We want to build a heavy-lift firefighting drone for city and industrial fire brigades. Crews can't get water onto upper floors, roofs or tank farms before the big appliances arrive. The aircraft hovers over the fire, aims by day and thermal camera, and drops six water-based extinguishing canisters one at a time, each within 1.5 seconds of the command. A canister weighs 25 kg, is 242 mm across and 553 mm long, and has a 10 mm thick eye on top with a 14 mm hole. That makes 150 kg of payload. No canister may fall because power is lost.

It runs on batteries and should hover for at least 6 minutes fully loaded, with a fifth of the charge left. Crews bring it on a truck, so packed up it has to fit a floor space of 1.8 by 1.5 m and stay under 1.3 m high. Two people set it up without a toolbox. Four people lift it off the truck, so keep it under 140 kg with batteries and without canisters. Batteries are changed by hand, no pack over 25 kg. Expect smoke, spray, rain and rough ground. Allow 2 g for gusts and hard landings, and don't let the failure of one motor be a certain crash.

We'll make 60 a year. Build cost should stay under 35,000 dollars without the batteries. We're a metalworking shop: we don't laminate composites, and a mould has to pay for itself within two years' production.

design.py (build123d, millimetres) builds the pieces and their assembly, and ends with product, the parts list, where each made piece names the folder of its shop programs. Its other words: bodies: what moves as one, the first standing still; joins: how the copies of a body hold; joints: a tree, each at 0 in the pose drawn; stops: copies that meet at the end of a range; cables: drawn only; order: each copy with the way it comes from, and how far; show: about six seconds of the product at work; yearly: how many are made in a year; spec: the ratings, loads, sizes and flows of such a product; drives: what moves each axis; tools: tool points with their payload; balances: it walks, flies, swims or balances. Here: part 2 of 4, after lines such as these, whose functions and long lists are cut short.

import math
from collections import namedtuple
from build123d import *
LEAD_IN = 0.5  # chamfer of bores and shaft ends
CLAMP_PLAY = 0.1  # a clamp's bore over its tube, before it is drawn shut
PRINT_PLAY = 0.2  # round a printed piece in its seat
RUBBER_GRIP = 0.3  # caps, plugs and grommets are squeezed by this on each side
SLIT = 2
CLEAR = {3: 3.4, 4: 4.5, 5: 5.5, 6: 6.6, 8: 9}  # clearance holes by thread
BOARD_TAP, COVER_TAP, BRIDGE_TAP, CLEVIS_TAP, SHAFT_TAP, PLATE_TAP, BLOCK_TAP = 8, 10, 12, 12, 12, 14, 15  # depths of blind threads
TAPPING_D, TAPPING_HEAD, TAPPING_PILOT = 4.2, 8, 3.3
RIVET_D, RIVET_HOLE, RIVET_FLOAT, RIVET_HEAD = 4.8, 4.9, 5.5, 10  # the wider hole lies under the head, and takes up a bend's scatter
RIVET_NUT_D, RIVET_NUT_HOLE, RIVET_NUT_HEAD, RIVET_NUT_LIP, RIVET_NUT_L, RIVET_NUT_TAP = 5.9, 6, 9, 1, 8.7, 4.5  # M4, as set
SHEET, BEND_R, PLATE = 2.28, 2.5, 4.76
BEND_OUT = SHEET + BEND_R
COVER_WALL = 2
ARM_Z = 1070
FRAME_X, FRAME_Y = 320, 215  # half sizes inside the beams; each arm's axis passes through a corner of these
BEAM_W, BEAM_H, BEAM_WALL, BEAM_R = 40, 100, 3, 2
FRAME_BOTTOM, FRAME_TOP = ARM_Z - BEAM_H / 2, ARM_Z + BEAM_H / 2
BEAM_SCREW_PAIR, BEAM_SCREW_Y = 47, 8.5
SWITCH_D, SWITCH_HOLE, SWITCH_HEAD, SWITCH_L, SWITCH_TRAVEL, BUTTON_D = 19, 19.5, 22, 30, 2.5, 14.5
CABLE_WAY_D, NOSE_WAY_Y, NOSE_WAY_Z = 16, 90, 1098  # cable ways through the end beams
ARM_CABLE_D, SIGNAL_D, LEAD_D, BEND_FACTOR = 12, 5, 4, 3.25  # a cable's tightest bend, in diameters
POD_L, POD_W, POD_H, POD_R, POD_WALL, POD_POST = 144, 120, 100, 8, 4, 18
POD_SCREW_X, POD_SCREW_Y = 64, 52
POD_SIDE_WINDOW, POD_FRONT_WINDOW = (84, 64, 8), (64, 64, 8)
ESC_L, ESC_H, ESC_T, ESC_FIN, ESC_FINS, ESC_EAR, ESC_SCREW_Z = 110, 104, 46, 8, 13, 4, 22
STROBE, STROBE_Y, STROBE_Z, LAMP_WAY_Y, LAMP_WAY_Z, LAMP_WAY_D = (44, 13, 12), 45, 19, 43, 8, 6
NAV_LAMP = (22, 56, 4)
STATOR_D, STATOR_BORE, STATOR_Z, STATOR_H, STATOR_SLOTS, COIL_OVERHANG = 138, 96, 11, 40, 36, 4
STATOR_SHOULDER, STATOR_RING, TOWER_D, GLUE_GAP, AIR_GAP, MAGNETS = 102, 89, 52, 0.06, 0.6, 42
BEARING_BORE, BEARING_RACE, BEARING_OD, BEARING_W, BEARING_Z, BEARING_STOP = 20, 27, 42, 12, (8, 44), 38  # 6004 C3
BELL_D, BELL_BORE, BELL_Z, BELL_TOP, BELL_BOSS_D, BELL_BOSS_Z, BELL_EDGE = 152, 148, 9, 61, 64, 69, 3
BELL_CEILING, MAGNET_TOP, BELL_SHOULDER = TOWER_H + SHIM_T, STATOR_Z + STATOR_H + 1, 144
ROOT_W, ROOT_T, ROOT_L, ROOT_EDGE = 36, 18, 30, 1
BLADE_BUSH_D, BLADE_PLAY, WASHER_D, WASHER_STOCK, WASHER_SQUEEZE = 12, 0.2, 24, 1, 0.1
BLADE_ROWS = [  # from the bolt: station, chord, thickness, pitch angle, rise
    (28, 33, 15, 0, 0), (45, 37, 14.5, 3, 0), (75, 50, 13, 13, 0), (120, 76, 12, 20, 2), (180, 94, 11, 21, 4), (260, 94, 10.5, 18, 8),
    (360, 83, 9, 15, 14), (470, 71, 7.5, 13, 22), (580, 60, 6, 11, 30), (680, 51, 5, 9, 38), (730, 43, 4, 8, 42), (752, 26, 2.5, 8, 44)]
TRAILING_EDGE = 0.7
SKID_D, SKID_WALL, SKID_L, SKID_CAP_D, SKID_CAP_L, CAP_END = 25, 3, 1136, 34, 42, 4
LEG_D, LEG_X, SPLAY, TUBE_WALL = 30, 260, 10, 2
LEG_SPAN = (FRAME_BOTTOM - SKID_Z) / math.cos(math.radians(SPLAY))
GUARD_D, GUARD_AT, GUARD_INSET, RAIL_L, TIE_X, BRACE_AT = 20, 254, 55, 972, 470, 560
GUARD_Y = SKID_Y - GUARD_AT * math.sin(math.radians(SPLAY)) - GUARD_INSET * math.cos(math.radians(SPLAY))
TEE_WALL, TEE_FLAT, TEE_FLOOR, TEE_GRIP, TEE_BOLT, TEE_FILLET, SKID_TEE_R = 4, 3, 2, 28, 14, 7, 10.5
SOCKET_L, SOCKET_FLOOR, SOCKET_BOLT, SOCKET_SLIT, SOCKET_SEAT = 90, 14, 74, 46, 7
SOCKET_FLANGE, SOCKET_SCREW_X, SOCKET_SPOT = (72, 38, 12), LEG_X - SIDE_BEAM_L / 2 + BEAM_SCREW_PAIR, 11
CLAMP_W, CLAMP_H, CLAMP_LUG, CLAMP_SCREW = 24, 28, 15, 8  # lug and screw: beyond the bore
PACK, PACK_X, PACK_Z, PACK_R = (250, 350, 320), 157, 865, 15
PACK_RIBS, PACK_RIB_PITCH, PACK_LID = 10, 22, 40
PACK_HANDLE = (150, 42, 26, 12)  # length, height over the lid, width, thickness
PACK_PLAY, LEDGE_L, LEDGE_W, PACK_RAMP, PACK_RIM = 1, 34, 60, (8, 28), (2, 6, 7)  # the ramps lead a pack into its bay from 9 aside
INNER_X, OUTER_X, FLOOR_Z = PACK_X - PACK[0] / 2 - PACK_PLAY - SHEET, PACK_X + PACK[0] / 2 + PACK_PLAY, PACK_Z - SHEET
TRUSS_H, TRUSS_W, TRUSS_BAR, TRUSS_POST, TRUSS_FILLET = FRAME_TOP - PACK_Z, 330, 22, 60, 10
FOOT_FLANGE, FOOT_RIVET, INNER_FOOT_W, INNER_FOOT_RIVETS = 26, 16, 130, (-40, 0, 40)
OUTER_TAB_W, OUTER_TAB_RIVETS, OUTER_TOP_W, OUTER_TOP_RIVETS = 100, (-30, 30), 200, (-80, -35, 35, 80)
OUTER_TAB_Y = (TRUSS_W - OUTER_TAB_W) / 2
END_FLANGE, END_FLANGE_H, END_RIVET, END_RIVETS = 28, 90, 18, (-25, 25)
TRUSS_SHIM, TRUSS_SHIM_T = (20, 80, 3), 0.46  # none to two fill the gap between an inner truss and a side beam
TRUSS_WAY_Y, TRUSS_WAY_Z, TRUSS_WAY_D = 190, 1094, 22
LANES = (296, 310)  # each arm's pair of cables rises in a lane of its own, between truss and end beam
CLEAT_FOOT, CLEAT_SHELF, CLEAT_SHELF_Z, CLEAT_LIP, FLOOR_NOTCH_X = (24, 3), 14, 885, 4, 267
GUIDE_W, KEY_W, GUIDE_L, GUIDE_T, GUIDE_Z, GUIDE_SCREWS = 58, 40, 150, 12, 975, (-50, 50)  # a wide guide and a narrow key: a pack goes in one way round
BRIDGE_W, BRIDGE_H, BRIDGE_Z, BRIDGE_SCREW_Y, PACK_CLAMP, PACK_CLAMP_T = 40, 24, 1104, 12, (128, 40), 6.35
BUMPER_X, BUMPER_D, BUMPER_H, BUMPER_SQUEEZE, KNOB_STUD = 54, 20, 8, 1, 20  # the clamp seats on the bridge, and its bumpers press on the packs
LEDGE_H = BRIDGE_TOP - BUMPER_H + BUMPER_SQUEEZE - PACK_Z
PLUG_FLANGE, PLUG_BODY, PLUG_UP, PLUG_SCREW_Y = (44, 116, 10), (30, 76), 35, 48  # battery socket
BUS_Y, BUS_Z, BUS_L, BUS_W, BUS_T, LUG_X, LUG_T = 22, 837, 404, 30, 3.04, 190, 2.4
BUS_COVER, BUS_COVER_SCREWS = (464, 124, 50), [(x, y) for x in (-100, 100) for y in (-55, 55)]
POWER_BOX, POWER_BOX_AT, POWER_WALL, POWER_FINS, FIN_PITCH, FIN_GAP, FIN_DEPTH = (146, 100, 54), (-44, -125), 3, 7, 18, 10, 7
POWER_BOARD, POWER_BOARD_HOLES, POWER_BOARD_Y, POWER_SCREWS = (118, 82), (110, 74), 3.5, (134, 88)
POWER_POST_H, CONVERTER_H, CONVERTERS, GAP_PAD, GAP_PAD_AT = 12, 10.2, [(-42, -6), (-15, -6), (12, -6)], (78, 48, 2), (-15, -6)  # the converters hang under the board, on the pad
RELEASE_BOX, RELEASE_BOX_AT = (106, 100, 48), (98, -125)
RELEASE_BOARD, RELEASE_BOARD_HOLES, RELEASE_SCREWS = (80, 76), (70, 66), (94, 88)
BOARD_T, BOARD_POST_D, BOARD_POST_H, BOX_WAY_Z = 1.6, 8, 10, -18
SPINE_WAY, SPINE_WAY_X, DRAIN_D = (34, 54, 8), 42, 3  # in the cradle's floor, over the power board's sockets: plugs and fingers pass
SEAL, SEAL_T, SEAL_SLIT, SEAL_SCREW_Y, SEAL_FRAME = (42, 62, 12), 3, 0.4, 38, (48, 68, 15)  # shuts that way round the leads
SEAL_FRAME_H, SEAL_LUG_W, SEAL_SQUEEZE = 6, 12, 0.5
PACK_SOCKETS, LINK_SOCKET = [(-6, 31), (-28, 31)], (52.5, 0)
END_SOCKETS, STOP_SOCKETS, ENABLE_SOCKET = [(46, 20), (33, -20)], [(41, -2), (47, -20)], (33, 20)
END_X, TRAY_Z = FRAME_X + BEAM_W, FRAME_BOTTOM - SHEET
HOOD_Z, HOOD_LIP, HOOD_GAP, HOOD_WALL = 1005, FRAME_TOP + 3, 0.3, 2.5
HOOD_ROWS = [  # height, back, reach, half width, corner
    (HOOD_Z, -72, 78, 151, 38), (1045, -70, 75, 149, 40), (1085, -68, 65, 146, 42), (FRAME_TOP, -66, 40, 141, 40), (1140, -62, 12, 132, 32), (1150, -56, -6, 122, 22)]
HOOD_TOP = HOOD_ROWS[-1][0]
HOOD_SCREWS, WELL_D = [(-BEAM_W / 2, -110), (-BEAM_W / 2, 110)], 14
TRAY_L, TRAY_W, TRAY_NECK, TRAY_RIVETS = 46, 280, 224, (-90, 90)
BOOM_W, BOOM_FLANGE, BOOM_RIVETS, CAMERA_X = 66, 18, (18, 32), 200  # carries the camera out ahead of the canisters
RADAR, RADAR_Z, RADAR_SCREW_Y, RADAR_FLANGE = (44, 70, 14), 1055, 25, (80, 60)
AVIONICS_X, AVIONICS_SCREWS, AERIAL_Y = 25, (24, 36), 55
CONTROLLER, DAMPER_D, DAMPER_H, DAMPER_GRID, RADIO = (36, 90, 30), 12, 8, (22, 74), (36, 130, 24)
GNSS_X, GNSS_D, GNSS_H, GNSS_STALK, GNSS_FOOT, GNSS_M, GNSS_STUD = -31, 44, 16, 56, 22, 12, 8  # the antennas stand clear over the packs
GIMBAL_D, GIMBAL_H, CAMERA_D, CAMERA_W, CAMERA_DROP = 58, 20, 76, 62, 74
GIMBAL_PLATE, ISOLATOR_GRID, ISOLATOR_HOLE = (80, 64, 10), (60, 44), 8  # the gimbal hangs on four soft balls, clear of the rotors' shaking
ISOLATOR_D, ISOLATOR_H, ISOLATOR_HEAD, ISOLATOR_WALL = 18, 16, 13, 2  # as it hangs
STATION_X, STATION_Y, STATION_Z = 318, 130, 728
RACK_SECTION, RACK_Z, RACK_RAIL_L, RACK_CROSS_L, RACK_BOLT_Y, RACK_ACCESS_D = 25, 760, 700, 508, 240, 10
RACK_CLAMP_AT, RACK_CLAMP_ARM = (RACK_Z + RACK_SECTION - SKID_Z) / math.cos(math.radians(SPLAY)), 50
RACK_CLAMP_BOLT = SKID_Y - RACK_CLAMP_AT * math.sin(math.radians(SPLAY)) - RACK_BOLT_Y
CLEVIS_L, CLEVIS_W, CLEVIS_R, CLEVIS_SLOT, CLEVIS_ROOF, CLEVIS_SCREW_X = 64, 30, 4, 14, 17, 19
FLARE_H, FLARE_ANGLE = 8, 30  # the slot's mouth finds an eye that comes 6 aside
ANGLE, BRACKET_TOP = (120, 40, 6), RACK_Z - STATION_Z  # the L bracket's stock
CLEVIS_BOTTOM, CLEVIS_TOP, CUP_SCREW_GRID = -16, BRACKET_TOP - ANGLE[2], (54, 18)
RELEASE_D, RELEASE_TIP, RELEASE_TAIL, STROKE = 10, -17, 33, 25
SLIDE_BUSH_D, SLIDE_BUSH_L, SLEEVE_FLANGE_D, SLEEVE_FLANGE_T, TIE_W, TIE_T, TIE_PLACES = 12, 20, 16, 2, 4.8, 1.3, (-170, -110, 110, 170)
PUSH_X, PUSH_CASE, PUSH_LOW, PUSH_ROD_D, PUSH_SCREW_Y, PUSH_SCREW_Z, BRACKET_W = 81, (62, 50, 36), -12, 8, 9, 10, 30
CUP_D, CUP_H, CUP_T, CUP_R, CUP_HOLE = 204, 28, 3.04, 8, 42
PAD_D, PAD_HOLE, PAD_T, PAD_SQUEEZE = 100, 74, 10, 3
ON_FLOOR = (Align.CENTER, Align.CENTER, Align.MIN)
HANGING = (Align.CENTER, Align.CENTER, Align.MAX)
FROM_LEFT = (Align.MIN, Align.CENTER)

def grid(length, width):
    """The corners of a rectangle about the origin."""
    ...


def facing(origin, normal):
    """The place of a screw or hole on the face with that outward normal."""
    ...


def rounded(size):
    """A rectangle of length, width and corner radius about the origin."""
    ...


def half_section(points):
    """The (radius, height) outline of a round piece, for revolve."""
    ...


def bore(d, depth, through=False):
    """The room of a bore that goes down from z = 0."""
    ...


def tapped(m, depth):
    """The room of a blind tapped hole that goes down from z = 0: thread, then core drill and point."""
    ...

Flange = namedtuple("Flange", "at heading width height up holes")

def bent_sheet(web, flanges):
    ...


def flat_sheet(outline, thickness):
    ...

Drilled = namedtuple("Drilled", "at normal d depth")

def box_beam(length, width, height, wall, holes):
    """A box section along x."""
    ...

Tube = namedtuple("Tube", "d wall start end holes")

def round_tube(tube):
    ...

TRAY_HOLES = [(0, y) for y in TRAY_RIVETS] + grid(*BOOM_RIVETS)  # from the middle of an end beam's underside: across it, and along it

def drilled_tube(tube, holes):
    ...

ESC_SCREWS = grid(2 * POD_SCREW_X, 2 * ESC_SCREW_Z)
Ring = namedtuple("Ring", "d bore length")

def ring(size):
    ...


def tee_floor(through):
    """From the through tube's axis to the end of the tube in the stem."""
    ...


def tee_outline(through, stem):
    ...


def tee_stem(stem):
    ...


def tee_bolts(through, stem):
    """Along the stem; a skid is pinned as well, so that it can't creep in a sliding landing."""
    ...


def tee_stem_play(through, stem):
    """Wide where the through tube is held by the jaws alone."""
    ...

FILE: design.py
def tee(through, stem):
    """One bolt pins the stem's tube and draws the slit shut on both tubes. The through tube lies along z, the stem along x."""
    height, neck, end = stem + 2 * TEE_WALL, through / 2 + TEE_WALL, tee_floor(through) + TEE_GRIP
    with BuildPart() as piece:
        extrude(tee_outline(through, stem), height / 2, both=True)
        with BuildSketch(Plane.YZ.offset(neck)):
            Rectangle(2 * height, 2 * height)
            add(tee_stem(stem), rotation=90, mode=Mode.SUBTRACT)
        extrude(amount=end, mode=Mode.SUBTRACT)
        with Locations((0, 0, height / 2)):
            add(bore(through + CLAMP_PLAY, height, through=True), mode=Mode.SUBTRACT)
        with Locations(facing((end, 0, 0), (1, 0, 0))):
            add(bore(stem + tee_stem_play(through, stem), TEE_GRIP), mode=Mode.SUBTRACT)
        Box(end, SLIT, height, align=(Align.MIN, Align.CENTER, Align.CENTER), mode=Mode.SUBTRACT)
        with Locations(*[facing((x, 0, 0), (0, 1, 0)) for x in tee_bolts(through, stem)]):
            Hole(CLEAR[5] / 2)
    return piece.part


def make_skid_tee():
    return tee(SKID_D, LEG_D)


def make_brace_tee():
    return tee(LEG_D, GUARD_D)


def make_guard_tee():
    return tee(GUARD_D, GUARD_D)


def tied_tube(span, through):
    """A guard tube between two tees."""
    end = span / 2 - tee_floor(through)
    return Tube(GUARD_D, TUBE_WALL, -end, end, [(side * (end - TEE_BOLT), CLEAR[5]) for side in (-1, 1)])


SKID = Tube(SKID_D, SKID_WALL, -SKID_L / 2, SKID_L / 2, [(-LEG_X, CLEAR[5]), (LEG_X, CLEAR[5])])
RAIL = Tube(GUARD_D, TUBE_WALL, -RAIL_L / 2, RAIL_L / 2, [])
BRACE, TIE = tied_tube(2 * LEG_X, LEG_D), tied_tube(2 * GUARD_Y, GUARD_D)
LEG = Tube(LEG_D, TUBE_WALL, tee_floor(SKID_D), LEG_SPAN - SOCKET_FLOOR, [])
LEG_HOLES = [Drilled((0, LEG_D / 2, tee_floor(SKID_D) + TEE_BOLT), (0, 1, 0), CLEAR[5], LEG_D + 1),
             Drilled((LEG_D / 2, 0, LEG_SPAN - SOCKET_BOLT), (1, 0, 0), CLEAR[5], LEG_D + 1)]


def make_leg():
    return drilled_tube(LEG, LEG_HOLES)


def make_skid():
    return round_tube(SKID)


def make_leg_brace():
    return round_tube(BRACE)


def make_guard_rail():
    return round_tube(RAIL)


def make_guard_tie():
    return round_tube(TIE)


SOCKET_SCREWS = grid(2 * SOCKET_SCREW_X, 2 * BEAM_SCREW_Y)
LEVEL = Rot(-SPLAY, 0, 0)  # a level plane in a leg's frame, whose z runs up the leg and whose y points outward


def make_leg_socket():
    with BuildPart() as socket:
        with BuildSketch(Plane.XY.offset(-SOCKET_FLANGE[2])):
            RectangleRounded(*SOCKET_FLANGE[:2], TEE_FILLET)
        extrude(amount=2 * SOCKET_FLANGE[2])
        with BuildSketch():
            add(tee_stem(LEG_D), rotation=90)
        extrude(amount=-SOCKET_L)
        split(bisect_by=Plane(LEVEL), keep=Keep.BOTTOM)
        with Locations(facing((0, 0, -SOCKET_L), (0, 0, -1))):
            add(bore(LEG_D + CLAMP_PLAY, SOCKET_L - SOCKET_FLOOR), mode=Mode.SUBTRACT)
        with Locations((0, 0, SOCKET_SLIT - SOCKET_L)):
            Box(SLIT, 2 * LEG_D, SOCKET_L, align=HANGING, mode=Mode.SUBTRACT)
        with Locations(facing((0, 0, -SOCKET_BOLT), (1, 0, 0))):
            Hole(CLEAR[5] / 2)
        with Locations(*[LEVEL * facing((x, y, -3 * SOCKET_SEAT), (0, 0, -1)) for x, y in SOCKET_SCREWS]):
            CounterBoreHole(CLEAR[6] / 2, SOCKET_SPOT / 2, 2 * SOCKET_SEAT)
    return socket.part


def leg_clamp_outline(inward):
    """A ring on the leg with a slit lug outside and an arm that reaches inward."""
    r = LEG_D / 2 + TEE_WALL
    with BuildSketch() as outline:
        Circle(r)
        with Locations((0, -inward)):
            RectangleRounded(CLAMP_W, inward + LEG_D / 2 + CLAMP_LUG, 3, align=(Align.CENTER, Align.MIN))
        fillet([v for v in outline.vertices() if abs(v.Y) < r and abs(abs(v.X) - CLAMP_W / 2) < 0.01], TEE_FILLET)
    return outline.sketch


def pinch(m):
    """The room of a slit along +y from a bore on z, with its screw along x: clear in the near jaw, tapped in the far one."""
    with BuildPart() as room:
        Box(SLIT, 2 * LEG_D, 4 * CLAMP_H, align=(Align.CENTER, Align.MIN, Align.CENTER))
        with Locations(facing((0, LEG_D / 2 + CLAMP_SCREW, 0), (1, 0, 0))):
            Cylinder(m / 2, 2 * CLAMP_H)
            Cylinder(CLEAR[m] / 2, CLAMP_H, align=ON_FLOOR)
    return room.part


GUARD_CLAMP_ARM, GUARD_SCREW_Y = GUARD_INSET + GUARD_D / 2 + CLAMP_LUG, GUARD_INSET + GUARD_D / 2 + CLAMP_SCREW


def make_guard_clamp():
    with BuildPart() as clamp:
        extrude(leg_clamp_outline(GUARD_CLAMP_ARM), CLAMP_H / 2, both=True)
        with Locations((0, 0, CLAMP_H / 2)):
            add(bore(LEG_D + CLAMP_PLAY, CLAMP_H, through=True), mode=Mode.SUBTRACT)
        add(pinch(5), mode=Mode.SUBTRACT)
        with Locations(facing((CLAMP_W / 2, -GUARD_INSET, 0), (1, 0, 0))):
            add(bore(GUARD_D + CLAMP_PLAY, CLAMP_W, through=True), mode=Mode.SUBTRACT)
        with Locations((0, -GUARD_INSET, 0)):
            Box(2 * CLAMP_W, GUARD_INSET, SLIT, align=(Align.CENTER, Align.MAX, Align.CENTER), mode=Mode.SUBTRACT)
        with Locations((0, -GUARD_SCREW_Y, 0)):
            Hole(5 / 2)
            Cylinder(CLEAR[5] / 2, CLAMP_H, align=ON_FLOOR, mode=Mode.SUBTRACT)
    return clamp.part


RACK_PINCH_Z, RACK_CLAMP_SEAT = -18, 26


def make_rack_clamp():
    with BuildPart() as clamp:
        extrude(leg_clamp_outline(RACK_CLAMP_ARM), CLAMP_H, both=True)
        split(bisect_by=Plane(LEVEL), keep=Keep.BOTTOM)  # the cross beam lies on this face
        with Locations(facing((0, 0, -CLAMP_H), (0, 0, -1))):
            add(bore(LEG_D + CLAMP_PLAY, 2 * CLAMP_H), mode=Mode.SUBTRACT)
        with Locations((0, 0, RACK_PINCH_Z)):
            add(pinch(6), mode=Mode.SUBTRACT)
        with Locations(LEVEL * facing((0, -RACK_CLAMP_BOLT, -2 * RACK_CLAMP_SEAT), (0, 0, -1))):
            CounterBoreHole(CLEAR[6] / 2, SOCKET_SPOT / 2, RACK_CLAMP_SEAT)
    return clamp.part


# ---------------------------------------------------------------- cradle; a truss's x is the aircraft's y, its y the height over the floor
def truss_windows(low_half, top_half, top):
    """Two triangles on each side of the middle post, with a diagonal between them."""
    post, low, bar = TRUSS_POST / 2, TRUSS_BAR + BEND_OUT, TRUSS_BAR
    with BuildSketch() as windows:
        Polygon((post + bar, low), (low_half - bar, low), (top_half - bar, top - 2 * bar), align=None)
        Polygon((post, low + bar), (top_half - 2 * bar, top - bar), (post, top - bar), align=None)
        fillet(windows.vertices(), TRUSS_FILLET / 2)
        mirror(about=Plane.YZ)
    return windows.sketch


GUIDE_HOLES = [(0, GUIDE_Z - PACK_Z + y) for y in GUIDE_SCREWS]
INNER_END = FRAME_Y - TRUSS_SHIM_T - BEND_OUT
OUTER_FLANGES = [
    Flange((0, TRUSS_H - BEND_R), 90, OUTER_TOP_W, END_X - 4 - OUTER_X, 1, [(y, FRAME_X + BEAM_W / 2 - OUTER_X, RIVET_FLOAT) for y in OUTER_TOP_RIVETS]),
    *[Flange((side * OUTER_TAB_Y, BEND_OUT), -90, OUTER_TAB_W, FOOT_FLANGE, 1, [(y, FOOT_RIVET, RIVET_HOLE) for y in OUTER_TAB_RIVETS]) for side in (-1, 1)]]
INNER_FLANGES = [
    Flange((0, BEND_OUT), -90, INNER_FOOT_W, FOOT_FLANGE, -1, [(y, FOOT_RIVET, RIVET_HOLE) for y in INNER_FOOT_RIVETS]),
    *[Flange((side * INNER_END, ARM_Z - PACK_Z), 90 - 90 * side, END_FLANGE_H, END_FLANGE, 1, [(z, END_RIVET, RIVET_FLOAT) for z in END_RIVETS]) for side in (-1, 1)]]


def outer_truss_web():
    top, gap = TRUSS_H - BEND_R, OUTER_TAB_Y - OUTER_TAB_W / 2
    half = [(gap, 2 * BEND_OUT), (gap, BEND_OUT), (TRUSS_W / 2, BEND_OUT), (TRUSS_W / 2, TRUSS_BAR), (OUTER_TOP_W / 2, top - TRUSS_BAR), (OUTER_TOP_W / 2, top)]
    with BuildSketch() as web:
        Polygon(*half, *[(-x, y) for x, y in reversed(half)], align=None)
        add(truss_windows(TRUSS_W / 2 - 4, OUTER_TOP_W / 2 + 4, top), mode=Mode.SUBTRACT)
        with Locations(*GUIDE_HOLES):
            Circle(CLEAR[4] / 2, mode=Mode.SUBTRACT)
    return web.sketch


def inner_truss_web():
    end, low, high = INNER_END, ARM_Z - PACK_Z - END_FLANGE_H / 2, ARM_Z - PACK_Z + END_FLANGE_H / 2
    half = [(INNER_FOOT_W / 2, BEND_OUT), (INNER_FOOT_W / 2, TRUSS_BAR), (PACK[1] / 2, low), (end, low), (end, high)]
    with BuildSketch() as web:
        Polygon(*half, *[(-x, y) for x, y in reversed(half)], align=None)
        with BuildSketch(mode=Mode.SUBTRACT) as windows:
            Polygon((TRUSS_POST / 2, 2 * TRUSS_BAR), (INNER_FOOT_W / 2 - 10, 2 * TRUSS_BAR), (PACK[1] / 2 - TRUSS_BAR, low + 10),
                    (PACK[1] / 2 - TRUSS_BAR, high - TRUSS_BAR), (TRUSS_POST / 2, high - TRUSS_BAR), align=None)
            fillet(windows.vertices(), TRUSS_FILLET)
            mirror(about=Plane.YZ)
        with Locations(*GUIDE_HOLES):
            Circle(CLEAR[4] / 2, mode=Mode.SUBTRACT)
        with Locations((-BRIDGE_SCREW_Y, BRIDGE_Z - PACK_Z), (BRIDGE_SCREW_Y, BRIDGE_Z - PACK_Z)):
            Circle(CLEAR[5] / 2, mode=Mode.SUBTRACT)
        with Locations((-TRUSS_WAY_Y, TRUSS_WAY_Z - PACK_Z), (TRUSS_WAY_Y, TRUSS_WAY_Z - PACK_Z)):
            Circle(TRUSS_WAY_D / 2, mode=Mode.SUBTRACT)
    return web.sketch


def make_outer_truss():
    return bent_sheet(outer_truss_web(), OUTER_FLANGES)


def make_inner_truss():
    return bent_sheet(inner_truss_web(), INNER_FLANGES)


def truss_shim_outline():
    with BuildSketch() as shim:
        RectangleRounded(*TRUSS_SHIM)
        with Locations(*[(0, z) for z in END_RIVETS]):
            Circle(RIVET_FLOAT / 2, mode=Mode.SUBTRACT)
    return shim.sketch


def make_truss_shim():
    return flat_sheet(truss_shim_outline(), TRUSS_SHIM_T)


def shifted(points, by):
    return [(x + by[0], y + by[1]) for x, y in points]


FLOOR_RIVETS = [(side * (INNER_X + SHEET - FOOT_RIVET), y) for side in (-1, 1) for y in INNER_FOOT_RIVETS] + [
    (side * (OUTER_X + FOOT_RIVET), tab * OUTER_TAB_Y + y) for side in (-1, 1) for tab in (-1, 1) for y in OUTER_TAB_RIVETS]
POWER_BOX_SCREWS = shifted(grid(POWER_SCREWS[0], POWER_SCREWS[1] - 2 * FIN_DEPTH), POWER_BOX_AT)
RELEASE_BOX_SCREWS = shifted(grid(RELEASE_SCREWS[0], RELEASE_SCREWS[1] - 2 * FIN_DEPTH), RELEASE_BOX_AT)
PLUG_SCREWS, SEAL_AT = grid(2 * PACK_X, 2 * PLUG_SCREW_Y), (POWER_BOX_AT[0] + SPINE_WAY_X, POWER_BOX_AT[1] + POWER_BOARD_Y)
SEAL_SCREWS = [(0, -SEAL_SCREW_Y), (0, SEAL_SCREW_Y)]


def floor_outline():
    with BuildSketch() as floor:
        RectangleRounded(2 * (OUTER_X + FOOT_FLANGE), PACK[1], TRUSS_FILLET)
        with Locations((-OUTER_X - FOOT_FLANGE, 0), (OUTER_X + FOOT_FLANGE, 0)):  # the arms' cables rise here
            RectangleRounded(2 * (OUTER_X + FOOT_FLANGE - FLOOR_NOTCH_X), 2 * OUTER_TAB_Y - OUTER_TAB_W - 20, TRUSS_FILLET, mode=Mode.SUBTRACT)
        with Locations((-PACK_X, 0), (PACK_X, 0)):
            RectangleRounded(PLUG_BODY[0] + 1, PLUG_BODY[1] + 1, 4, mode=Mode.SUBTRACT)
        with Locations((-215, -118), (215, -118), (-215, 118), (215, 118), (-95, 118), (95, 118)):
            RectangleRounded(96, 76, 2 * TRUSS_FILLET, mode=Mode.SUBTRACT)
        with Locations(SEAL_AT):
            RectangleRounded(*SPINE_WAY, mode=Mode.SUBTRACT)
        for holes, d in ((FLOOR_RIVETS, RIVET_FLOAT), (PLUG_SCREWS, CLEAR[5]), (POWER_BOX_SCREWS + RELEASE_BOX_SCREWS + BUS_COVER_SCREWS, CLEAR[4]),
                         (shifted(SEAL_SCREWS, SEAL_AT), TAPPING_PILOT)):
            with Locations(*holes):
                Circle(d / 2, mode=Mode.SUBTRACT)
    return floor.sketch


def make_cradle_floor():
    return flat_sheet(floor_outline(), SHEET)


SEAL_HOLES = [((x - SPINE_WAY_X, y), d - 2 * RUBBER_GRIP) for sockets, d in ((END_SOCKETS, SIGNAL_D), ([*STOP_SOCKETS, ENABLE_SOCKET], LEAD_D)) for x, y in sockets]


def cable_seal_outline():
    """Each hole is slit to the nearer edge, so that the seal slips round leads that are plugged in."""
    with BuildSketch() as seal:
        RectangleRounded(*SEAL)
        for (x, y), d in SEAL_HOLES:
            with Locations((x, y)):
                Circle(d / 2, mode=Mode.SUBTRACT)
                Rectangle(SEAL[0], SEAL_SLIT, align=(Align.MAX if x < 0 else Align.MIN, Align.CENTER), mode=Mode.SUBTRACT)
    return seal.sketch


def make_cable_seal():
    return flat_sheet(cable_seal_outline(), SEAL_T)


def make_seal_frame():
    """Squeezes the seal on the floor, and its slits shut; the plugs pass its window."""
    with BuildPart() as frame:
        with BuildSketch():
            RectangleRounded(*SEAL_FRAME)
            SlotCenterToCenter(2 * SEAL_SCREW_Y, SEAL_LUG_W, rotation=90)
        extrude(amount=SEAL_FRAME_H)
        extrude(rounded(SEAL), SEAL_T - SEAL_SQUEEZE, mode=Mode.SUBTRACT)
        extrude(rounded(SPINE_WAY), SEAL_FRAME_H, mode=Mode.SUBTRACT)
        with Locations(*SEAL_SCREWS):
            Hole(CLEAR[4] / 2)
    return frame.part


def guide_outline(width):
    w, h = width / 2, GUIDE_L / 2
    with BuildSketch() as guide:
        Polygon((-w, -h), (w, -h), (w, h - 30), (w - 10, h), (10 - w, h), (-w, h - 30), align=None)  # tapered to lead the pack in
        fillet(guide.vertices(), 3)
    return guide.sketch


def pack_guide(width):
    with BuildPart() as guide:
        extrude(guide_outline(width), GUIDE_T)
        with Locations(*[(0, y) for y in GUIDE_SCREWS]):
            Hole(TAPPING_PILOT / 2)
    return guide.part


def make_battery_guide():
    return pack_guide(GUIDE_W)


def make_battery_key():
    return pack_guide(KEY_W)


def make_cable_cleat():
    """Stands on an outer truss, under the guide's lower screw, and hooks under its edge; the arms' four cables snap into its shelf."""
    width, thickness = CLEAT_FOOT
    edge, shelf, tracks = 2 * BEND_OUT - GUIDE_HOLES[0][1], CLEAT_SHELF_Z - PACK_Z - GUIDE_HOLES[0][1], [lane - OUTER_X - SHEET for lane in LANES]
    with BuildPart() as cleat:
        with BuildSketch():
            with Locations((0, width / 2)):
                RectangleRounded(width, width / 2 - edge + thickness, 1, align=(Align.CENTER, Align.MAX))
            Circle(CLEAR[4] / 2, mode=Mode.SUBTRACT)
        extrude(amount=thickness)
        with Locations((0, edge - PRINT_PLAY, 0)):
            Box(width - 2, thickness - PRINT_PLAY, SHEET, align=(Align.CENTER, Align.MAX, Align.MAX))
        with BuildSketch(Plane.XZ.offset(-shelf - CLEAT_SHELF)):
            Rectangle(2 * (BUS_Y + CLEAT_LIP), tracks[1] + ARM_CABLE_D / 2 + thickness, align=(Align.CENTER, Align.MIN))
            with Locations(*[(side * BUS_Y, out) for side in (-1, 1) for out in tracks]):
                Circle(ARM_CABLE_D / 2, mode=Mode.SUBTRACT)
        extrude(amount=CLEAT_SHELF)
    return cleat.part


def make_bridge():
    with BuildPart() as bridge:
        with BuildSketch():
            RectangleRounded(2 * INNER_X, BRIDGE_W, 2)
        extrude(amount=BRIDGE_H / 2, both=True)
        Hole(8 / 2)
        with Locations(*[facing((x, y, 0), (x, 0, 0)) for x, y in grid(2 * INNER_X, 2 * BRIDGE_SCREW_Y)]):
            add(tapped(5, BRIDGE_TAP), mode=Mode.SUBTRACT)
    return bridge.part


def battery_clamp_outline():
    with BuildSketch() as clamp:
        RectangleRounded(*PACK_CLAMP, TRUSS_FILLET)
        Circle(CLEAR[8] / 2, mode=Mode.SUBTRACT)
    return clamp.sketch


def make_battery_clamp():
    return flat_sheet(battery_clamp_outline(), PACK_CLAMP_T)


def busbar_outline():
    with BuildSketch() as bar:
        RectangleRounded(BUS_L, BUS_W, 5)
        with Locations(*[(side * x, 0) for side in (-1, 1) for x in (PACK_X, LUG_X)]):
            Circle(CLEAR[8] / 2, mode=Mode.SUBTRACT)
    return bar.sketch


def make_busbar():
    return flat_sheet(busbar_outline(), BUS_T)


def printed_tub(size, screws):
    """An open tub that hangs from z = 0, with bosses for screws that come down through the cradle's floor."""
    length, width, depth = size
    with BuildPart() as tub:
        with BuildSketch():
            RectangleRounded(length, width, POD_R)
        extrude(amount=-depth)
        fillet(tub.edges().group_by(Axis.Z)[0], 2 * COVER_WALL)
        offset(amount=-COVER_WALL, openings=tub.faces().sort_by(Axis.Z)[-1])
        with Locations(*screws):
            Cylinder(5.5, 18, align=HANGING)
            Hole(TAPPING_PILOT / 2, 14)
    return tub.part


PACK_WAY_X = POWER_BOX_AT[0] + (PACK_SOCKETS[0][0] + PACK_SOCKETS[1][0]) / 2  # the packs' leads pass from the busbar cover to the power box


def make_busbar_cover():
    with BuildPart() as cover:
        add(printed_tub(BUS_COVER, BUS_COVER_SCREWS))
        with BuildSketch(Plane.YZ):
            with Locations((-BUS_Y, BUS_Z - BUS_T / 2 - FLOOR_Z), (BUS_Y, BUS_Z - BUS_T / 2 - FLOOR_Z)):
                SlotCenterToCenter(ARM_CABLE_D + BUS_T, ARM_CABLE_D + 2, rotation=90)
                Rectangle(ARM_CABLE_D - 2, BUS_COVER[2], align=(Align.CENTER, Align.MIN))  # the cables squeeze through; a finger doesn't
        extrude(amount=BUS_COVER[0], both=True, mode=Mode.SUBTRACT)
        with BuildSketch(Plane.XZ):
            with Locations((PACK_WAY_X, 0)):
                SlotCenterToCenter(-2 * BOX_WAY_Z, ARM_CABLE_D - 2, rotation=90)  # open to the rim: the cover comes off with all leads in place
        extrude(amount=BUS_COVER[1], mode=Mode.SUBTRACT)
        with Locations(*[(x, y, COVER_WALL - BUS_COVER[2]) for x, y in [*grid(BUS_COVER[0] - 2 * POD_R, BUS_COVER[1] - 2 * POD_R), (0, 0)]]):
            Hole(DRAIN_D, 2 * COVER_WALL)
    return cover.part


POWER_BOARD_POSTS = shifted(grid(*POWER_BOARD_HOLES), (0, POWER_BOARD_Y))
POWER_LID_SCREWS = shifted(POWER_BOX_SCREWS, (-POWER_BOX_AT[0], -POWER_BOX_AT[1]))
POWER_FLOOR = POWER_WALL - POWER_BOX[2]
POWER_BOARD_Z, RELEASE_BOARD_Z = POWER_FLOOR + POWER_POST_H, COVER_WALL - RELEASE_BOX[2] + BOARD_POST_H
BOX_LINK_Y = POWER_BOARD_Y + LINK_SOCKET[1]  # the way from the power box to the release box
POWER_BOX_WAYS = [Drilled((PACK_WAY_X - POWER_BOX_AT[0], POWER_BOX[1] / 2, BOX_WAY_Z), (0, 1, 0), TRUSS_WAY_D, POWER_WALL + 1),
                  Drilled((POWER_BOX[0] / 2, BOX_LINK_Y, BOX_WAY_Z), (1, 0, 0), CABLE_WAY_D, POWER_WALL + 1)]
POWER_BOX_DRAIN = Drilled((SPINE_WAY_X, 0, -POWER_BOX[2]), (0, 0, -1), DRAIN_D, POWER_WALL + 1)


def power_box_room(corners):
    """The inside of the box, less a post round each of four screws."""
    length, width = POWER_BOX[0] - 2 * POWER_WALL, POWER_BOX[1] - 2 * POWER_WALL - FIN_DEPTH
    xs, ys = sorted({x for x, _ in corners}), sorted({y for _, y in corners})
    with BuildSketch() as room:
        with Locations((0, FIN_DEPTH / 2)):
            Rectangle(xs[1] - xs[0] - 10, width)
        with Locations((0, (ys[0] + ys[1]) / 2)):
            Rectangle(length, ys[1] - ys[0] - 10)
        fillet([v for v in room.vertices() if abs(v.X) > length / 2 - 0.01 or abs(v.Y - FIN_DEPTH / 2) > width / 2 - 0.01], 6)
    return room.sketch


def power_box_well():
    """Under the board, between its four posts."""
    return power_box_room(grid(POWER_BOARD_HOLES[0], POWER_BOARD_HOLES[1] - 2 * POWER_BOARD_Y))


def fin_gaps():
    with BuildSketch() as gaps:
        with Locations((0, -POWER_BOX[2] / 2 + 4)):
            with GridLocations(FIN_PITCH, 0, POWER_FINS, 1):
                SlotOverall(POWER_BOX[2] - 16, FIN_GAP, rotation=90)
    return gaps.sketch


def make_power_box():
    with BuildPart() as box:
        with BuildSketch():
            RectangleRounded(*POWER_BOX[:2], POD_WALL)
        extrude(amount=-POWER_BOX[2])
        extrude(power_box_room(POWER_LID_SCREWS), POWER_BOARD_Z, mode=Mode.SUBTRACT)
        extrude(power_box_well(), POWER_FLOOR, mode=Mode.SUBTRACT)
        extrude(Plane.XZ.offset(POWER_BOX[1] / 2) * fin_gaps(), -FIN_DEPTH, mode=Mode.SUBTRACT)
        with Locations(*POWER_LID_SCREWS):
            add(tapped(4, COVER_TAP), mode=Mode.SUBTRACT)
        with Locations(*[(x, y, POWER_BOARD_Z) for x, y in POWER_BOARD_POSTS]):
            add(tapped(3, BOARD_TAP), mode=Mode.SUBTRACT)
        for hole in (*POWER_BOX_WAYS, POWER_BOX_DRAIN):
            with Locations(facing(hole.at, hole.normal)):
                Hole(hole.d / 2, hole.depth)
    return box.part


def make_release_box():
    with BuildPart() as box:
        add(printed_tub(RELEASE_BOX, shifted(RELEASE_BOX_SCREWS, (-RELEASE_BOX_AT[0], -RELEASE_BOX_AT[1]))))
        with Locations(*[(x, y, RELEASE_BOARD_Z) for x, y in grid(*RELEASE_BOARD_HOLES)]):
            Cylinder(BOARD_POST_D / 2, BOARD_POST_H + 1, align=HANGING)
            Hole(2.3 / 2, BOARD_POST_H - 1)
        with Locations(facing((-RELEASE_BOX[0] / 2, BOX_LINK_Y, BOX_WAY_Z), (-1, 0, 0)), facing((RELEASE_BOX[0] / 2, 0, BOX_WAY_Z), (1, 0, 0))):
            Hole(CABLE_WAY_D / 2 + 0.15, 2 * COVER_WALL)
        Hole(DRAIN_D / 2)
    return box.part


def bare_board(size, holes):
    with BuildPart() as board:
        Box(*size, BOARD_T, align=ON_FLOOR)
        with Locations(*grid(*holes)):
            Hole(3.2 / 2)
    return board.part


def make_power_board():
    return bare_board(POWER_BOARD, POWER_BOARD_HOLES)


def make_release_board():
    return bare_board(RELEASE_BOARD, RELEASE_BOARD_HOLES)


# ---------------------------------------------------------------- nose and tail
TRAY_FLANGES = [Flange((TRAY_L, 0), 0, *RADAR_FLANGE, 1, [(side * RADAR_SCREW_Y, RADAR_Z - TRAY_Z, CLEAR[4]) for side in (-1, 1)] + [(0, RADAR_Z - TRAY_Z + 10, 8)])]
AVIONICS_HOLES = shifted(grid(*AVIONICS_SCREWS), (AVIONICS_X, 0))

def tray_web():
    front = TRAY_L - 4
    half = [(2 - BEAM_W, TRAY_NECK / 2), (-8, TRAY_NECK / 2), (2, TRAY_W / 2), (front, TRAY_W / 2), (front, RADAR_FLANGE[0] / 2), (TRAY_L, RADAR_FLANGE[0] / 2)]
    with BuildSketch() as web:
        Polygon(*[(x, -y) for x, y in half], *reversed(half), align=None)
        fillet([v for v in web.vertices() if abs(v.Y) > RADAR_FLANGE[0]], 5)
        for holes, d in ((shifted(TRAY_HOLES, (-BEAM_W / 2, 0)), RIVET_HOLE), (AVIONICS_HOLES, CLEAR[4]), ([(AVIONICS_X, y) for y in (-AERIAL_Y, 0, AERIAL_Y)], CABLE_WAY_D)):
            with Locations(*holes):
                Circle(d / 2, mode=Mode.SUBTRACT)
    return web.sketch


def make_avionics_tray():
    return bent_sheet(tray_web(), TRAY_FLANGES)


BOOM_BACK, BOOM_FRONT = 2 - BEAM_W, CAMERA_X + GIMBAL_PLATE[0] / 2
BOOM_FLANGES = [Flange(((BOOM_BACK + BOOM_FRONT) / 2, side * BOOM_W / 2), 90 * side, BOOM_FRONT - BOOM_BACK, BOOM_FLANGE, -1, []) for side in (-1, 1)]


def boom_web():
    with BuildSketch() as web:
        with Locations((BOOM_BACK, 0)):
            Rectangle(BOOM_FRONT - BOOM_BACK, BOOM_W, align=FROM_LEFT)
        for holes, d in ((shifted(grid(*BOOM_RIVETS), (-BEAM_W / 2, 0)), RIVET_HOLE), (shifted(grid(*ISOLATOR_GRID), (CAMERA_X, 0)), ISOLATOR_HOLE), ([(AVIONICS_X, 0)], CABLE_WAY_D)):
            with Locations(*holes):
                Circle(d / 2, mode=Mode.SUBTRACT)
    return web.sketch


def make_camera_boom():
    """A channel that opens downward; the gimbal's lead lies in it."""
    return bent_sheet(boom_web(), BOOM_FLANGES)


def gimbal_plate_outline():
    with BuildSketch() as plate:
        RectangleRounded(*GIMBAL_PLATE)
        with Locations(*grid(*ISOLATOR_GRID)):
            Circle(ISOLATOR_HOLE / 2, mode=Mode.SUBTRACT)
        with Locations(*grid(*AVIONICS_SCREWS)):
            Circle(CLEAR[4] / 2, mode=Mode.SUBTRACT)
    return plate.sketch


def make_gimbal_plate():
    return flat_sheet(gimbal_plate_outline(), SHEET)


def hood_body(wall):
    """The outside, or with a wall the inside; z = 0 is the skirt's rim."""
    with BuildPart() as body:
        for height, back, reach, half, corner in HOOD_ROWS:
            top = height == HOOD_TOP
            with BuildSketch(Plane.XY.offset(height - HOOD_Z - (wall if top else wall / 4))):
                with Locations((back + wall, 0)):
                    RectangleRounded(reach - back - wall * (2.4 if height >= FRAME_TOP else 2), 2 * (half - wall), corner - wall, align=FROM_LEFT)
        loft()
    return body.part


def hood_notch():
    """The room of the end beam and of what lies behind it."""
    with BuildPart() as notch:
        with Locations((HOOD_GAP, 0, HOOD_LIP - HOOD_Z)):
            Box(100, 400, HOOD_LIP - HOOD_Z + 1, align=(Align.MAX, Align.CENTER, Align.MAX))
    return notch.part


def hood_wells(wall):
    """Two wells from the roof down to the end beam; with a wall, their inside and the screws' holes."""
    with BuildPart() as wells:
        with Locations(*[(x, y, FRAME_TOP + RIVET_NUT_LIP - HOOD_Z + wall) for x, y in HOOD_SCREWS]):
            Cone(WELL_D / 2 - wall, WELL_D / 2 - wall + 1.4, 40, align=ON_FLOOR)
            if wall:
                Cylinder(CLEAR[4] / 2, wall, align=HANGING)
    return wells.part


def radar_window():
    with BuildPart() as window:
        with BuildSketch(Plane.YZ.offset(TRAY_L)):
            with Locations((0, RADAR_Z - HOOD_Z)):
                RectangleRounded(RADAR[1], RADAR[0], POD_R)
        extrude(amount=2 * TRAY_L, taper=-1)
    return window.part


def hood_openings():
    """A notch in the skirt for the camera's boom, and a hole in the roof for the antenna's stud."""
    with BuildPart() as openings:
        with BuildSketch(Plane.YZ.offset(TRAY_L)):
            Trapezoid(BOOM_W + 2 * (BEND_OUT + COVER_WALL), TRAY_Z + 2 * HOOD_GAP - HOOD_Z, 85, align=(Align.CENTER, Align.MIN))
        extrude(amount=2 * TRAY_L)
        with Locations((GNSS_X, 0, HOOD_TOP - HOOD_Z)):
            Cylinder(GNSS_M / 2 + HOOD_GAP, 4 * HOOD_WALL)
    return openings.part


def make_end_cover():
    """It hides the tray and reaches back over the end beam."""
    with BuildPart() as cover:
        add(hood_body(0))
        add(hood_body(HOOD_WALL), mode=Mode.SUBTRACT)
        add(hood_notch(), mode=Mode.SUBTRACT)
        add(hood_wells(0) & hood_body(HOOD_WALL / 2))
        add(hood_wells(COVER_WALL), mode=Mode.SUBTRACT)
        add(radar_window(), mode=Mode.SUBTRACT)
        add(hood_openings(), mode=Mode.SUBTRACT)
    return cover.part


# ---------------------------------------------------------------- rack
def rack_holes(places, m, side):
    """The wall on that side is opened for a sleeve or a screw's head, so that no screw crushes the tube."""
    return [Drilled((x, 0, wall * RACK_SECTION / 2), (0, 0, wall), d, 2 * TUBE_WALL) for wall, d in ((side, RACK_ACCESS_D), (-side, CLEAR[m])) for x in places]


RACK_RAIL_HOLES = rack_holes([station * STATION_X + side * CLEVIS_SCREW_X for station in (-1, 0, 1) for side in (-1, 1)], 5, 1) + rack_holes((-LEG_X, LEG_X), 6, -1)
RACK_CROSS_HOLES = rack_holes((-RACK_BOLT_Y, -STATION_Y, STATION_Y, RACK_BOLT_Y), 6, 1)
SLEEVE_R, SLEEVE_L = (RACK_ACCESS_D - 0.2) / 2, RACK_SECTION - TUBE_WALL
RACK_SLEEVE = [(SLEEVE_R - 0.3, 0), (SLEEVE_R, 0.3), (SLEEVE_R, SLEEVE_L), (SLEEVE_FLANGE_D / 2, SLEEVE_L), (SLEEVE_FLANGE_D / 2, SLEEVE_L + SLEEVE_FLANGE_T)]


def make_rack_sleeve():
    """It stands on one wall of the tube, and its flange bears on the other."""
    with BuildPart() as sleeve:
        revolve(half_section([(0, 0), *RACK_SLEEVE, (0, SLEEVE_L + SLEEVE_FLANGE_T)]), Axis.Z)
        Hole(CLEAR[6] / 2)
    return sleeve.part


def make_rack_rail():
    return box_beam(RACK_RAIL_L, RACK_SECTION, RACK_SECTION, TUBE_WALL, RACK_RAIL_HOLES)


def make_rack_cross_beam():
    return box_beam(RACK_CROSS_L, RACK_SECTION, RACK_SECTION, TUBE_WALL, RACK_CROSS_HOLES)


CUP_SCREWS, FLARE_W = grid(*CUP_SCREW_GRID), FLARE_H * math.tan(math.radians(FLARE_ANGLE))


def make_u_bracket():
    with BuildPart() as bracket:
        with BuildSketch(Plane.XY.offset(CLEVIS_BOTTOM)):
            RectangleRounded(CLEVIS_L, CLEVIS_W, CLEVIS_R)
        extrude(amount=CLEVIS_TOP - CLEVIS_BOTTOM)
        with BuildSketch(Plane.XZ):
            half = [(CLEVIS_SLOT / 2 + FLARE_W, CLEVIS_BOTTOM), (CLEVIS_SLOT / 2, CLEVIS_BOTTOM + FLARE_H), (CLEVIS_SLOT / 2, CLEVIS_ROOF)]
            Polygon(*half, *[(-x, z) for x, z in reversed(half)], align=None)
        extrude(amount=CLEVIS_W, both=True, mode=Mode.SUBTRACT)
        with Locations(facing((CLEVIS_L / 2, 0, 0), (1, 0, 0))):
            add(bore(SLIDE_BUSH_D, CLEVIS_L, through=True), mode=Mode.SUBTRACT)
        with Locations((-CLEVIS_SCREW_X, 0, CLEVIS_TOP), (CLEVIS_SCREW_X, 0, CLEVIS_TOP)):
            add(tapped(5, CLEVIS_TAP), mode=Mode.SUBTRACT)
        with Locations(*[facing((x, y, CLEVIS_BOTTOM), (0, 0, -1)) for x, y in CUP_SCREWS]):
            add(tapped(4, COVER_TAP), mode=Mode.SUBTRACT)
    return bracket.part


BRACKET_HOLES = [*[Drilled((PUSH_X + side * CLEVIS_SCREW_X, 0, 0), (0, 0, -1), CLEAR[5], ANGLE[2] + 1) for side in (-1, 1)],
                 *[Drilled((0, side * PUSH_SCREW_Y, BRACKET_TOP - PUSH_SCREW_Z), (-1, 0, 0), CLEAR[3], ANGLE[2] + 1) for side in (-1, 1)],
                 Drilled((0, 0, BRACKET_TOP), (-1, 0, 0), PUSH_ROD_D + 1, ANGLE[2] + 1)]


def make_l_bracket():
    """A slice of angle with its heel on y: the long leg lies under the rail, the short one carries the actuator."""
    long, short, wall = ANGLE
    with BuildPart() as bracket:
        with BuildSketch(Plane.XZ):
            Polygon((0, 0), (long, 0), (long, wall), (wall, wall), (wall, short), (0, short), align=None)
        extrude(amount=BRACKET_W / 2, both=True)
        for hole in BRACKET_HOLES:
            with Locations(facing(hole.at, hole.normal)):
                Hole(hole.d / 2, hole.depth)
    return bracket.part


RELEASE_R, RELEASE_L, RELEASE_TAP = (RELEASE_D - 0.06) / 2, RELEASE_TAIL - RELEASE_TIP, 10
RELEASE_OUTSIDE = [(RELEASE_R - 1.5, RELEASE_L), (RELEASE_R, RELEASE_L - 3), (RELEASE_R, LEAD_IN), (RELEASE_R - LEAD_IN, 0)]


def make_release_pin():
    with BuildPart() as pin:
        revolve(half_section([(0, RELEASE_L), *RELEASE_OUTSIDE, (0, 0)]), Axis.Z)
        with Locations(facing((0, 0, 0), (0, 0, -1))):
            add(tapped(5, RELEASE_TAP), mode=Mode.SUBTRACT)
    return pin.part


def make_sway_cup():
    """Opens toward +z; its inside lies on z = 0."""
    with BuildPart() as cup:
        with Locations((0, 0, -CUP_T)):
            Cylinder(CUP_D / 2, CUP_H, align=ON_FLOOR)
        fillet(cup.edges().group_by(Axis.Z)[0], CUP_R + CUP_T)
        offset(amount=-CUP_T, openings=cup.faces().sort_by(Axis.Z)[-1])
        Hole(CUP_HOLE / 2)
        with Locations(*CUP_SCREWS):
            Hole(CLEAR[4] / 2)
    return cup.part


def sway_pad_outline():
    with BuildSketch() as pad:
        Circle(PAD_D / 2)
        Circle(PAD_HOLE / 2, mode=Mode.SUBTRACT)
    return pad.sketch


def make_sway_pad():
    return flat_sheet(sway_pad_outline(), PAD_T)


# ---------------------------------------------------------------- bought units
def make_stator():
    tooth, coil, root, tip = 4, 8, STATOR_SHOULDER / 2 + 2, STATOR_D / 2 - 2.5
    with BuildPart() as stator:
        with BuildSketch(Plane.XY.offset(STATOR_Z)):
            Circle(STATOR_D / 2)
            Circle(STATOR_BORE / 2, mode=Mode.SUBTRACT)
            with PolarLocations(root, STATOR_SLOTS, start_angle=180 / STATOR_SLOTS):
                Rectangle(STATOR_D, tooth / 2, align=FROM_LEFT, mode=Mode.SUBTRACT)
        extrude(amount=STATOR_H)
        with BuildSketch(Plane.XY.offset(STATOR_Z - COIL_OVERHANG)):
            with PolarLocations(root + 1, STATOR_SLOTS):
                Rectangle(tip - root - 1, coil - 1, align=FROM_LEFT)
        extrude(amount=STATOR_H + 2 * COIL_OVERHANG)
    return stator.part


def make_magnet_ring():
    inside = STATOR_D / 2 + AIR_GAP
    with BuildPart() as rotor:
        with BuildSketch(Plane.XY.offset(MAGNET_TOP)):
            Circle((BELL_BORE - GLUE_GAP) / 2)
            Circle(inside, mode=Mode.SUBTRACT)
            with PolarLocations(inside, MAGNETS):
                Rectangle(4.6, 1.6, mode=Mode.SUBTRACT)
        extrude(amount=-STATOR_H - 2)
    return rotor.part


def blade_point(row, share, side):
    """On the anticlockwise blade's section, a share of the chord behind the leading edge: upper face 1, lower -1, camber line 0."""
    station, chord, thickness, pitch, rise = row
    angle, wing = math.radians(pitch), min(pitch / 7, 1)  # the shank's even oval grows into an aerofoil
    half = thickness * math.sqrt(share * (1 - share)) * (1 + wing * 0.55 * (1 - 2 * share)) / (1 + 0.13 * wing)
    ahead, up = chord * (0.5 - 0.1 * wing - share), side * half + wing * 0.16 * chord * share * (1 - share)
    land = side * share * TRAILING_EDGE / 2
    return Vector(station, ahead * math.cos(angle) - up * math.sin(angle), rise + land + ahead * math.sin(angle) + up * math.cos(angle))


def blade_face(row, side):
    shares = [0, 0.06, 0.2, 0.4, 0.6, 0.8, 0.93, 1]
    return Edge.make_spline([blade_point(row, share, side) for share in shares], parameters=shares)


def blade_section(row):
    return Wire([blade_face(row, 1), Edge.make_line(blade_point(row, 1, 1), blade_point(row, 1, -1)), blade_face(row, -1)])


def make_blade_ccw():
    """Carbon skins on a foam core, with a solid shank and eye."""
    with BuildPart() as blade:
        with BuildSketch():
            Circle(ROOT_W / 2)
            Rectangle(ROOT_L, ROOT_W, align=FROM_LEFT)
        extrude(amount=ROOT_T / 2, both=True)
        chamfer(blade.edges().filter_by(lambda edge: abs(edge.center().Z) > 1), ROOT_EDGE)
        Hole(BLADE_BUSH_D / 2)
        add(Solid.make_loft([blade_section(row) for row in BLADE_ROWS]))
    return blade.part


def make_blade_cw():
    with BuildPart() as blade:
        mirror(make_blade_ccw(), Plane.XZ)
    return blade.part


def make_bearing_inner_ring():
    return ring(Ring(BEARING_RACE, BEARING_BORE, BEARING_W))


def make_bearing_outer_ring():
    with BuildPart() as outer:
        add(ring(Ring(BEARING_OD, BEARING_RACE + 0.2, BEARING_W)))
        with Locations((0, 0, 0), (0, 0, BEARING_W)):
            Hole(BEARING_STOP / 2 - 1, 0.3)  # the seals lie back from the faces
    return outer.part


def make_speed_controller():
    """Its back lies on z = 0; the terminals stand through the pod's window."""
    with BuildPart() as case:
        with BuildSketch():
            RectangleRounded(ESC_L, ESC_H, POD_R)
        extrude(amount=ESC_T)
        chamfer(case.edges().group_by(Axis.Z)[-1], 5)
        with Locations((0, 0, ESC_T)):
            with GridLocations(7, 0, ESC_FINS, 1):
                Box(4, ESC_H, ESC_FIN, align=HANGING, mode=Mode.SUBTRACT)
        with BuildSketch():
            RectangleRounded(2 * POD_SCREW_X + 12, 2 * ESC_SCREW_Z + 16, 5)
            with Locations(*ESC_SCREWS):
                Circle(CLEAR[4] / 2, mode=Mode.SUBTRACT)
        extrude(amount=ESC_EAR)
        with BuildSketch():
            RectangleRounded(POD_SIDE_WINDOW[0] - 6, POD_SIDE_WINDOW[1] - 6, POD_R)
        extrude(amount=-POD_WALL - 2)
    return case.part


def rounded_block(size, corner=3, edge=1):
    with BuildPart() as block:
        with BuildSketch():
            RectangleRounded(*size[:2], corner)
        extrude(amount=size[2])
        fillet(block.edges().group_by(Axis.Z)[-1], edge)
    return block.part


def make_strobe():
    return rounded_block(STROBE, 6, 4)


def make_navigation_lamp():
    return rounded_block(NAV_LAMP, 8, 2)


def make_battery():
    (length, width, height), (ramp, ramp_h), (span, rise, grip_w, grip_t) = PACK, PACK_RAMP, PACK_HANDLE
    with BuildPart() as pack:
        add(rounded_block(PACK, PACK_R, 8))
        with Locations((0, -width / 2, 14), (0, width / 2, 14)):
            with GridLocations(PACK_RIB_PITCH, 0, PACK_RIBS, 1):
                Box(9, 12, height - PACK_LID - 34, align=ON_FLOOR, mode=Mode.SUBTRACT)
        with BuildSketch(Plane.XY.offset(height - PACK_LID)):  # the lid's seam
            Rectangle(length + 2, width + 2)
            RectangleRounded(length - 3, width - 3, PACK_R, mode=Mode.SUBTRACT)
        extrude(amount=2, mode=Mode.SUBTRACT)
        with BuildSketch(Plane.XZ):
            Polygon((length / 2 - ramp, 0), (length / 2, 0), (length / 2, ramp_h), align=None)
            mirror(about=Plane.YZ)
        extrude(amount=width, both=True, mode=Mode.SUBTRACT)
        for side, guide in ((-1, GUIDE_W), (1, KEY_W)):  # a groove with a flared mouth for each, and the ledges that the clamp bears on
            half = [(guide / 2 + PACK_PLAY + ramp, 0), (guide / 2 + PACK_PLAY, ramp_h), (guide / 2 + PACK_PLAY, height)]
            with BuildSketch(Plane.YZ.offset(side * length / 2)):
                Polygon(*half, *[(-y, z) for y, z in reversed(half)], align=None)
            extrude(amount=GUIDE_T, both=True, mode=Mode.SUBTRACT)
            with Locations((side * length / 2, 0, LEDGE_H)):
                Box(2 * LEDGE_L, LEDGE_W, height, align=ON_FLOOR, mode=Mode.SUBTRACT)
        with BuildSketch(Plane.XZ):  # the handle
            with Locations((0, height)):
                RectangleRounded(span, 2 * rise, 2 * grip_t)
                RectangleRounded(span - 2 * grip_t, 2 * (rise - grip_t), grip_t, mode=Mode.SUBTRACT)
        extrude(amount=grip_w / 2, both=True)
        with BuildSketch():  # it stands on its rim
            RectangleRounded(length - 2 * (GUIDE_T + PACK_RIM[0]), width - 2 * PACK_RIM[1], PACK_RIM[0])
        extrude(amount=PACK_RIM[2], mode=Mode.SUBTRACT)
        Box(PLUG_FLANGE[0] + 2, PLUG_FLANGE[1] + 2, PLUG_FLANGE[2] + 1, align=ON_FLOOR, mode=Mode.SUBTRACT)
        with BuildSketch():
            RectangleRounded(PLUG_BODY[0] + 0.2, PLUG_BODY[1] + 0.2, 4)
        extrude(amount=PLUG_UP, mode=Mode.SUBTRACT)
    return pack.part


STUD_TOP, STUD_L = BUS_Z - PACK_Z, 17


def make_battery_socket():
    with BuildPart() as socket:
        add(rounded_block(PLUG_FLANGE, 6))
        with BuildSketch(Plane.XY.offset(STUD_TOP + 8)):
            RectangleRounded(*PLUG_BODY, 4)
        extrude(amount=PLUG_UP - STUD_TOP - 8)
        chamfer(socket.edges().group_by(Axis.Z)[-1], 2)
        with Locations((0, -BUS_Y, STUD_TOP), (0, BUS_Y, STUD_TOP)):
            Cylinder(10, 8, align=ON_FLOOR)
            Cylinder(8 / 2, STUD_L, align=HANGING)
        with Locations((0, -PLUG_SCREW_Y), (0, PLUG_SCREW_Y)):
            Hole(5 / 2)
    return socket.part


def make_cable_lug(barrel):
    """Its palm lies on z = 0 round an M8 stud; the wire leaves along +x."""
    with BuildPart() as lug:
        with BuildSketch():
            Circle(8)
            Rectangle(18, barrel, align=FROM_LEFT)
        extrude(amount=LUG_T)
        with Locations(facing((15, 0, barrel / 2 + 0.1), (1, 0, 0))):
            Cylinder(barrel / 2 + 0.1, 16, align=ON_FLOOR)
        Hole(8.4 / 2)
    return lug.part


def make_star_knob():
    with BuildPart() as knob:
        with BuildSketch(Plane.XY.offset(13)) as star:
            Circle(20)
            with PolarLocations(22.4, 7):
                Circle(6, mode=Mode.SUBTRACT)
            fillet(star.vertices(), 2.4)
        extrude(amount=13)
        Cylinder(7, 13, align=ON_FLOOR)
        Cylinder(8 / 2, KNOB_STUD, align=HANGING)
    return knob.part


def make_switch_body():
    with BuildPart() as body:
        Cylinder(SWITCH_HEAD / 2, 2, align=ON_FLOOR)
        Cylinder(SWITCH_D / 2, 16, align=HANGING)
        Cylinder(SWITCH_D / 2 - 1, SWITCH_L, align=HANGING)
        with Locations((0, 0, -0.5 - SWITCH_TRAVEL)):
            Cylinder(BUTTON_D / 2 + 0.1, 9, align=ON_FLOOR, mode=Mode.SUBTRACT)
    return body.part


def make_switch_button():
    with BuildPart() as button:
        with Locations((0, 0, -0.5)):
            Cylinder(BUTTON_D / 2, 2.8, align=ON_FLOOR)
    return button.part


def make_panel_nut(m):
    with BuildPart() as nut:
        with BuildSketch():
            RegularPolygon((m + 3) / 2, 6, major_radius=False)
            Circle(m / 2, mode=Mode.SUBTRACT)
        extrude(amount=3)
    return nut.part


def make_rack_socket():
    with BuildPart() as socket:
        Cylinder(10, 3, align=ON_FLOOR)
        Cylinder(16 / 2, 10, align=HANGING)
        Cylinder(14 / 2, 12, align=ON_FLOOR)
    return socket.part


RACK_PLUG_L = 40


def make_rack_plug():
    with BuildPart() as plug:
        revolve(half_section([(7, 0), (10, 0), (10, 14), (8, 16), (8, RACK_PLUG_L), (0, RACK_PLUG_L), (0, 9), (7, 9)]), Axis.Z)
    return plug.part


def drilled_block(size, holes, m, corner=4):
    """A cased unit with tapped holes in its underside."""
    with BuildPart() as unit:
        add(rounded_block(size, corner, 2))
        with Locations(*holes):
            Hole(m / 2, 10)
    return unit.part


def make_radar():
    return drilled_block(RADAR, [(0, -RADAR_SCREW_Y), (0, RADAR_SCREW_Y)], 4, POD_R)


def make_radio():
    with BuildPart() as radio:
        add(drilled_block(RADIO, grid(*AVIONICS_SCREWS), 4))
        with Locations((0, -AERIAL_Y), (0, AERIAL_Y)):
            Hole(6 / 2, 6)
    return radio.part


def make_radio_aerial():
    with BuildPart() as aerial:
        revolve(half_section([(0, 6), (3, 6), (3, 0), (5.5, 0), (5.5, -25), (3.5, -105), (0, -106)]), Axis.Z)
    return aerial.part


def make_flight_controller():
    with BuildPart() as controller:
        add(rounded_block((*CONTROLLER[:2], CONTROLLER[2] / 2)))
        add(rounded_block((CONTROLLER[0] - 2, CONTROLLER[0], CONTROLLER[2]), 4, 2))  # the inertial units
    return controller.part


def make_puck(d, height):
    with BuildPart() as puck:
        Cylinder(d / 2, height, align=ON_FLOOR)
        fillet(puck.edges().group_by(Axis.Z)[-1], d / 12)
    return puck.part


def make_satellite_antenna():
    """Its foot stands on z = 0, over a threaded stud."""
    with BuildPart() as antenna:
        with Locations((0, 0, GNSS_STALK)):
            add(make_puck(GNSS_D, GNSS_H))
        add(make_puck(GNSS_FOOT, 4))
        Cylinder(GNSS_M / 2, GNSS_STALK, align=ON_FLOOR)
        Cylinder(GNSS_M / 2, GNSS_STUD, align=HANGING)
    return antenna.part


def make_gimbal_isolator():
    """A hollow ball, buttoned into a sheet at each end; its anti-drop pin is left undrawn"""
    seat, neck, head, wall = ISOLATOR_H / 2, ISOLATOR_HOLE / 2 + RUBBER_GRIP, ISOLATOR_HEAD / 2, ISOLATOR_WALL
    top, belly = seat + SHEET + wall, ISOLATOR_D / 2
    with BuildPart() as isolator:
        with BuildSketch(Plane.XZ):
            with BuildLine():
                TangentArc((belly, 0), (head, seat), tangent=(0, 1))
                Polyline((head, seat), (neck, seat), (neck, seat + SHEET), (head, seat + SHEET), (neck, top), (neck - wall, top),
                         (neck - wall, seat - wall), (head - wall / 2, seat - wall))
                TangentArc((belly - wall, 0), (head - wall / 2, seat - wall), tangent=(0, 1))
                mirror(about=Plane.XZ)
            make_face()
        revolve(axis=Axis.Z)
    return isolator.part


def make_gimbal_base():
    with BuildPart() as base:
        Cylinder(GIMBAL_D / 2, GIMBAL_H, align=HANGING)
        with Locations(*grid(*AVIONICS_SCREWS)):
            Hole(4 / 2, 10)
        with Locations((0, 0, -GIMBAL_H)):
            Hole(10.05, 10)
    return base.part
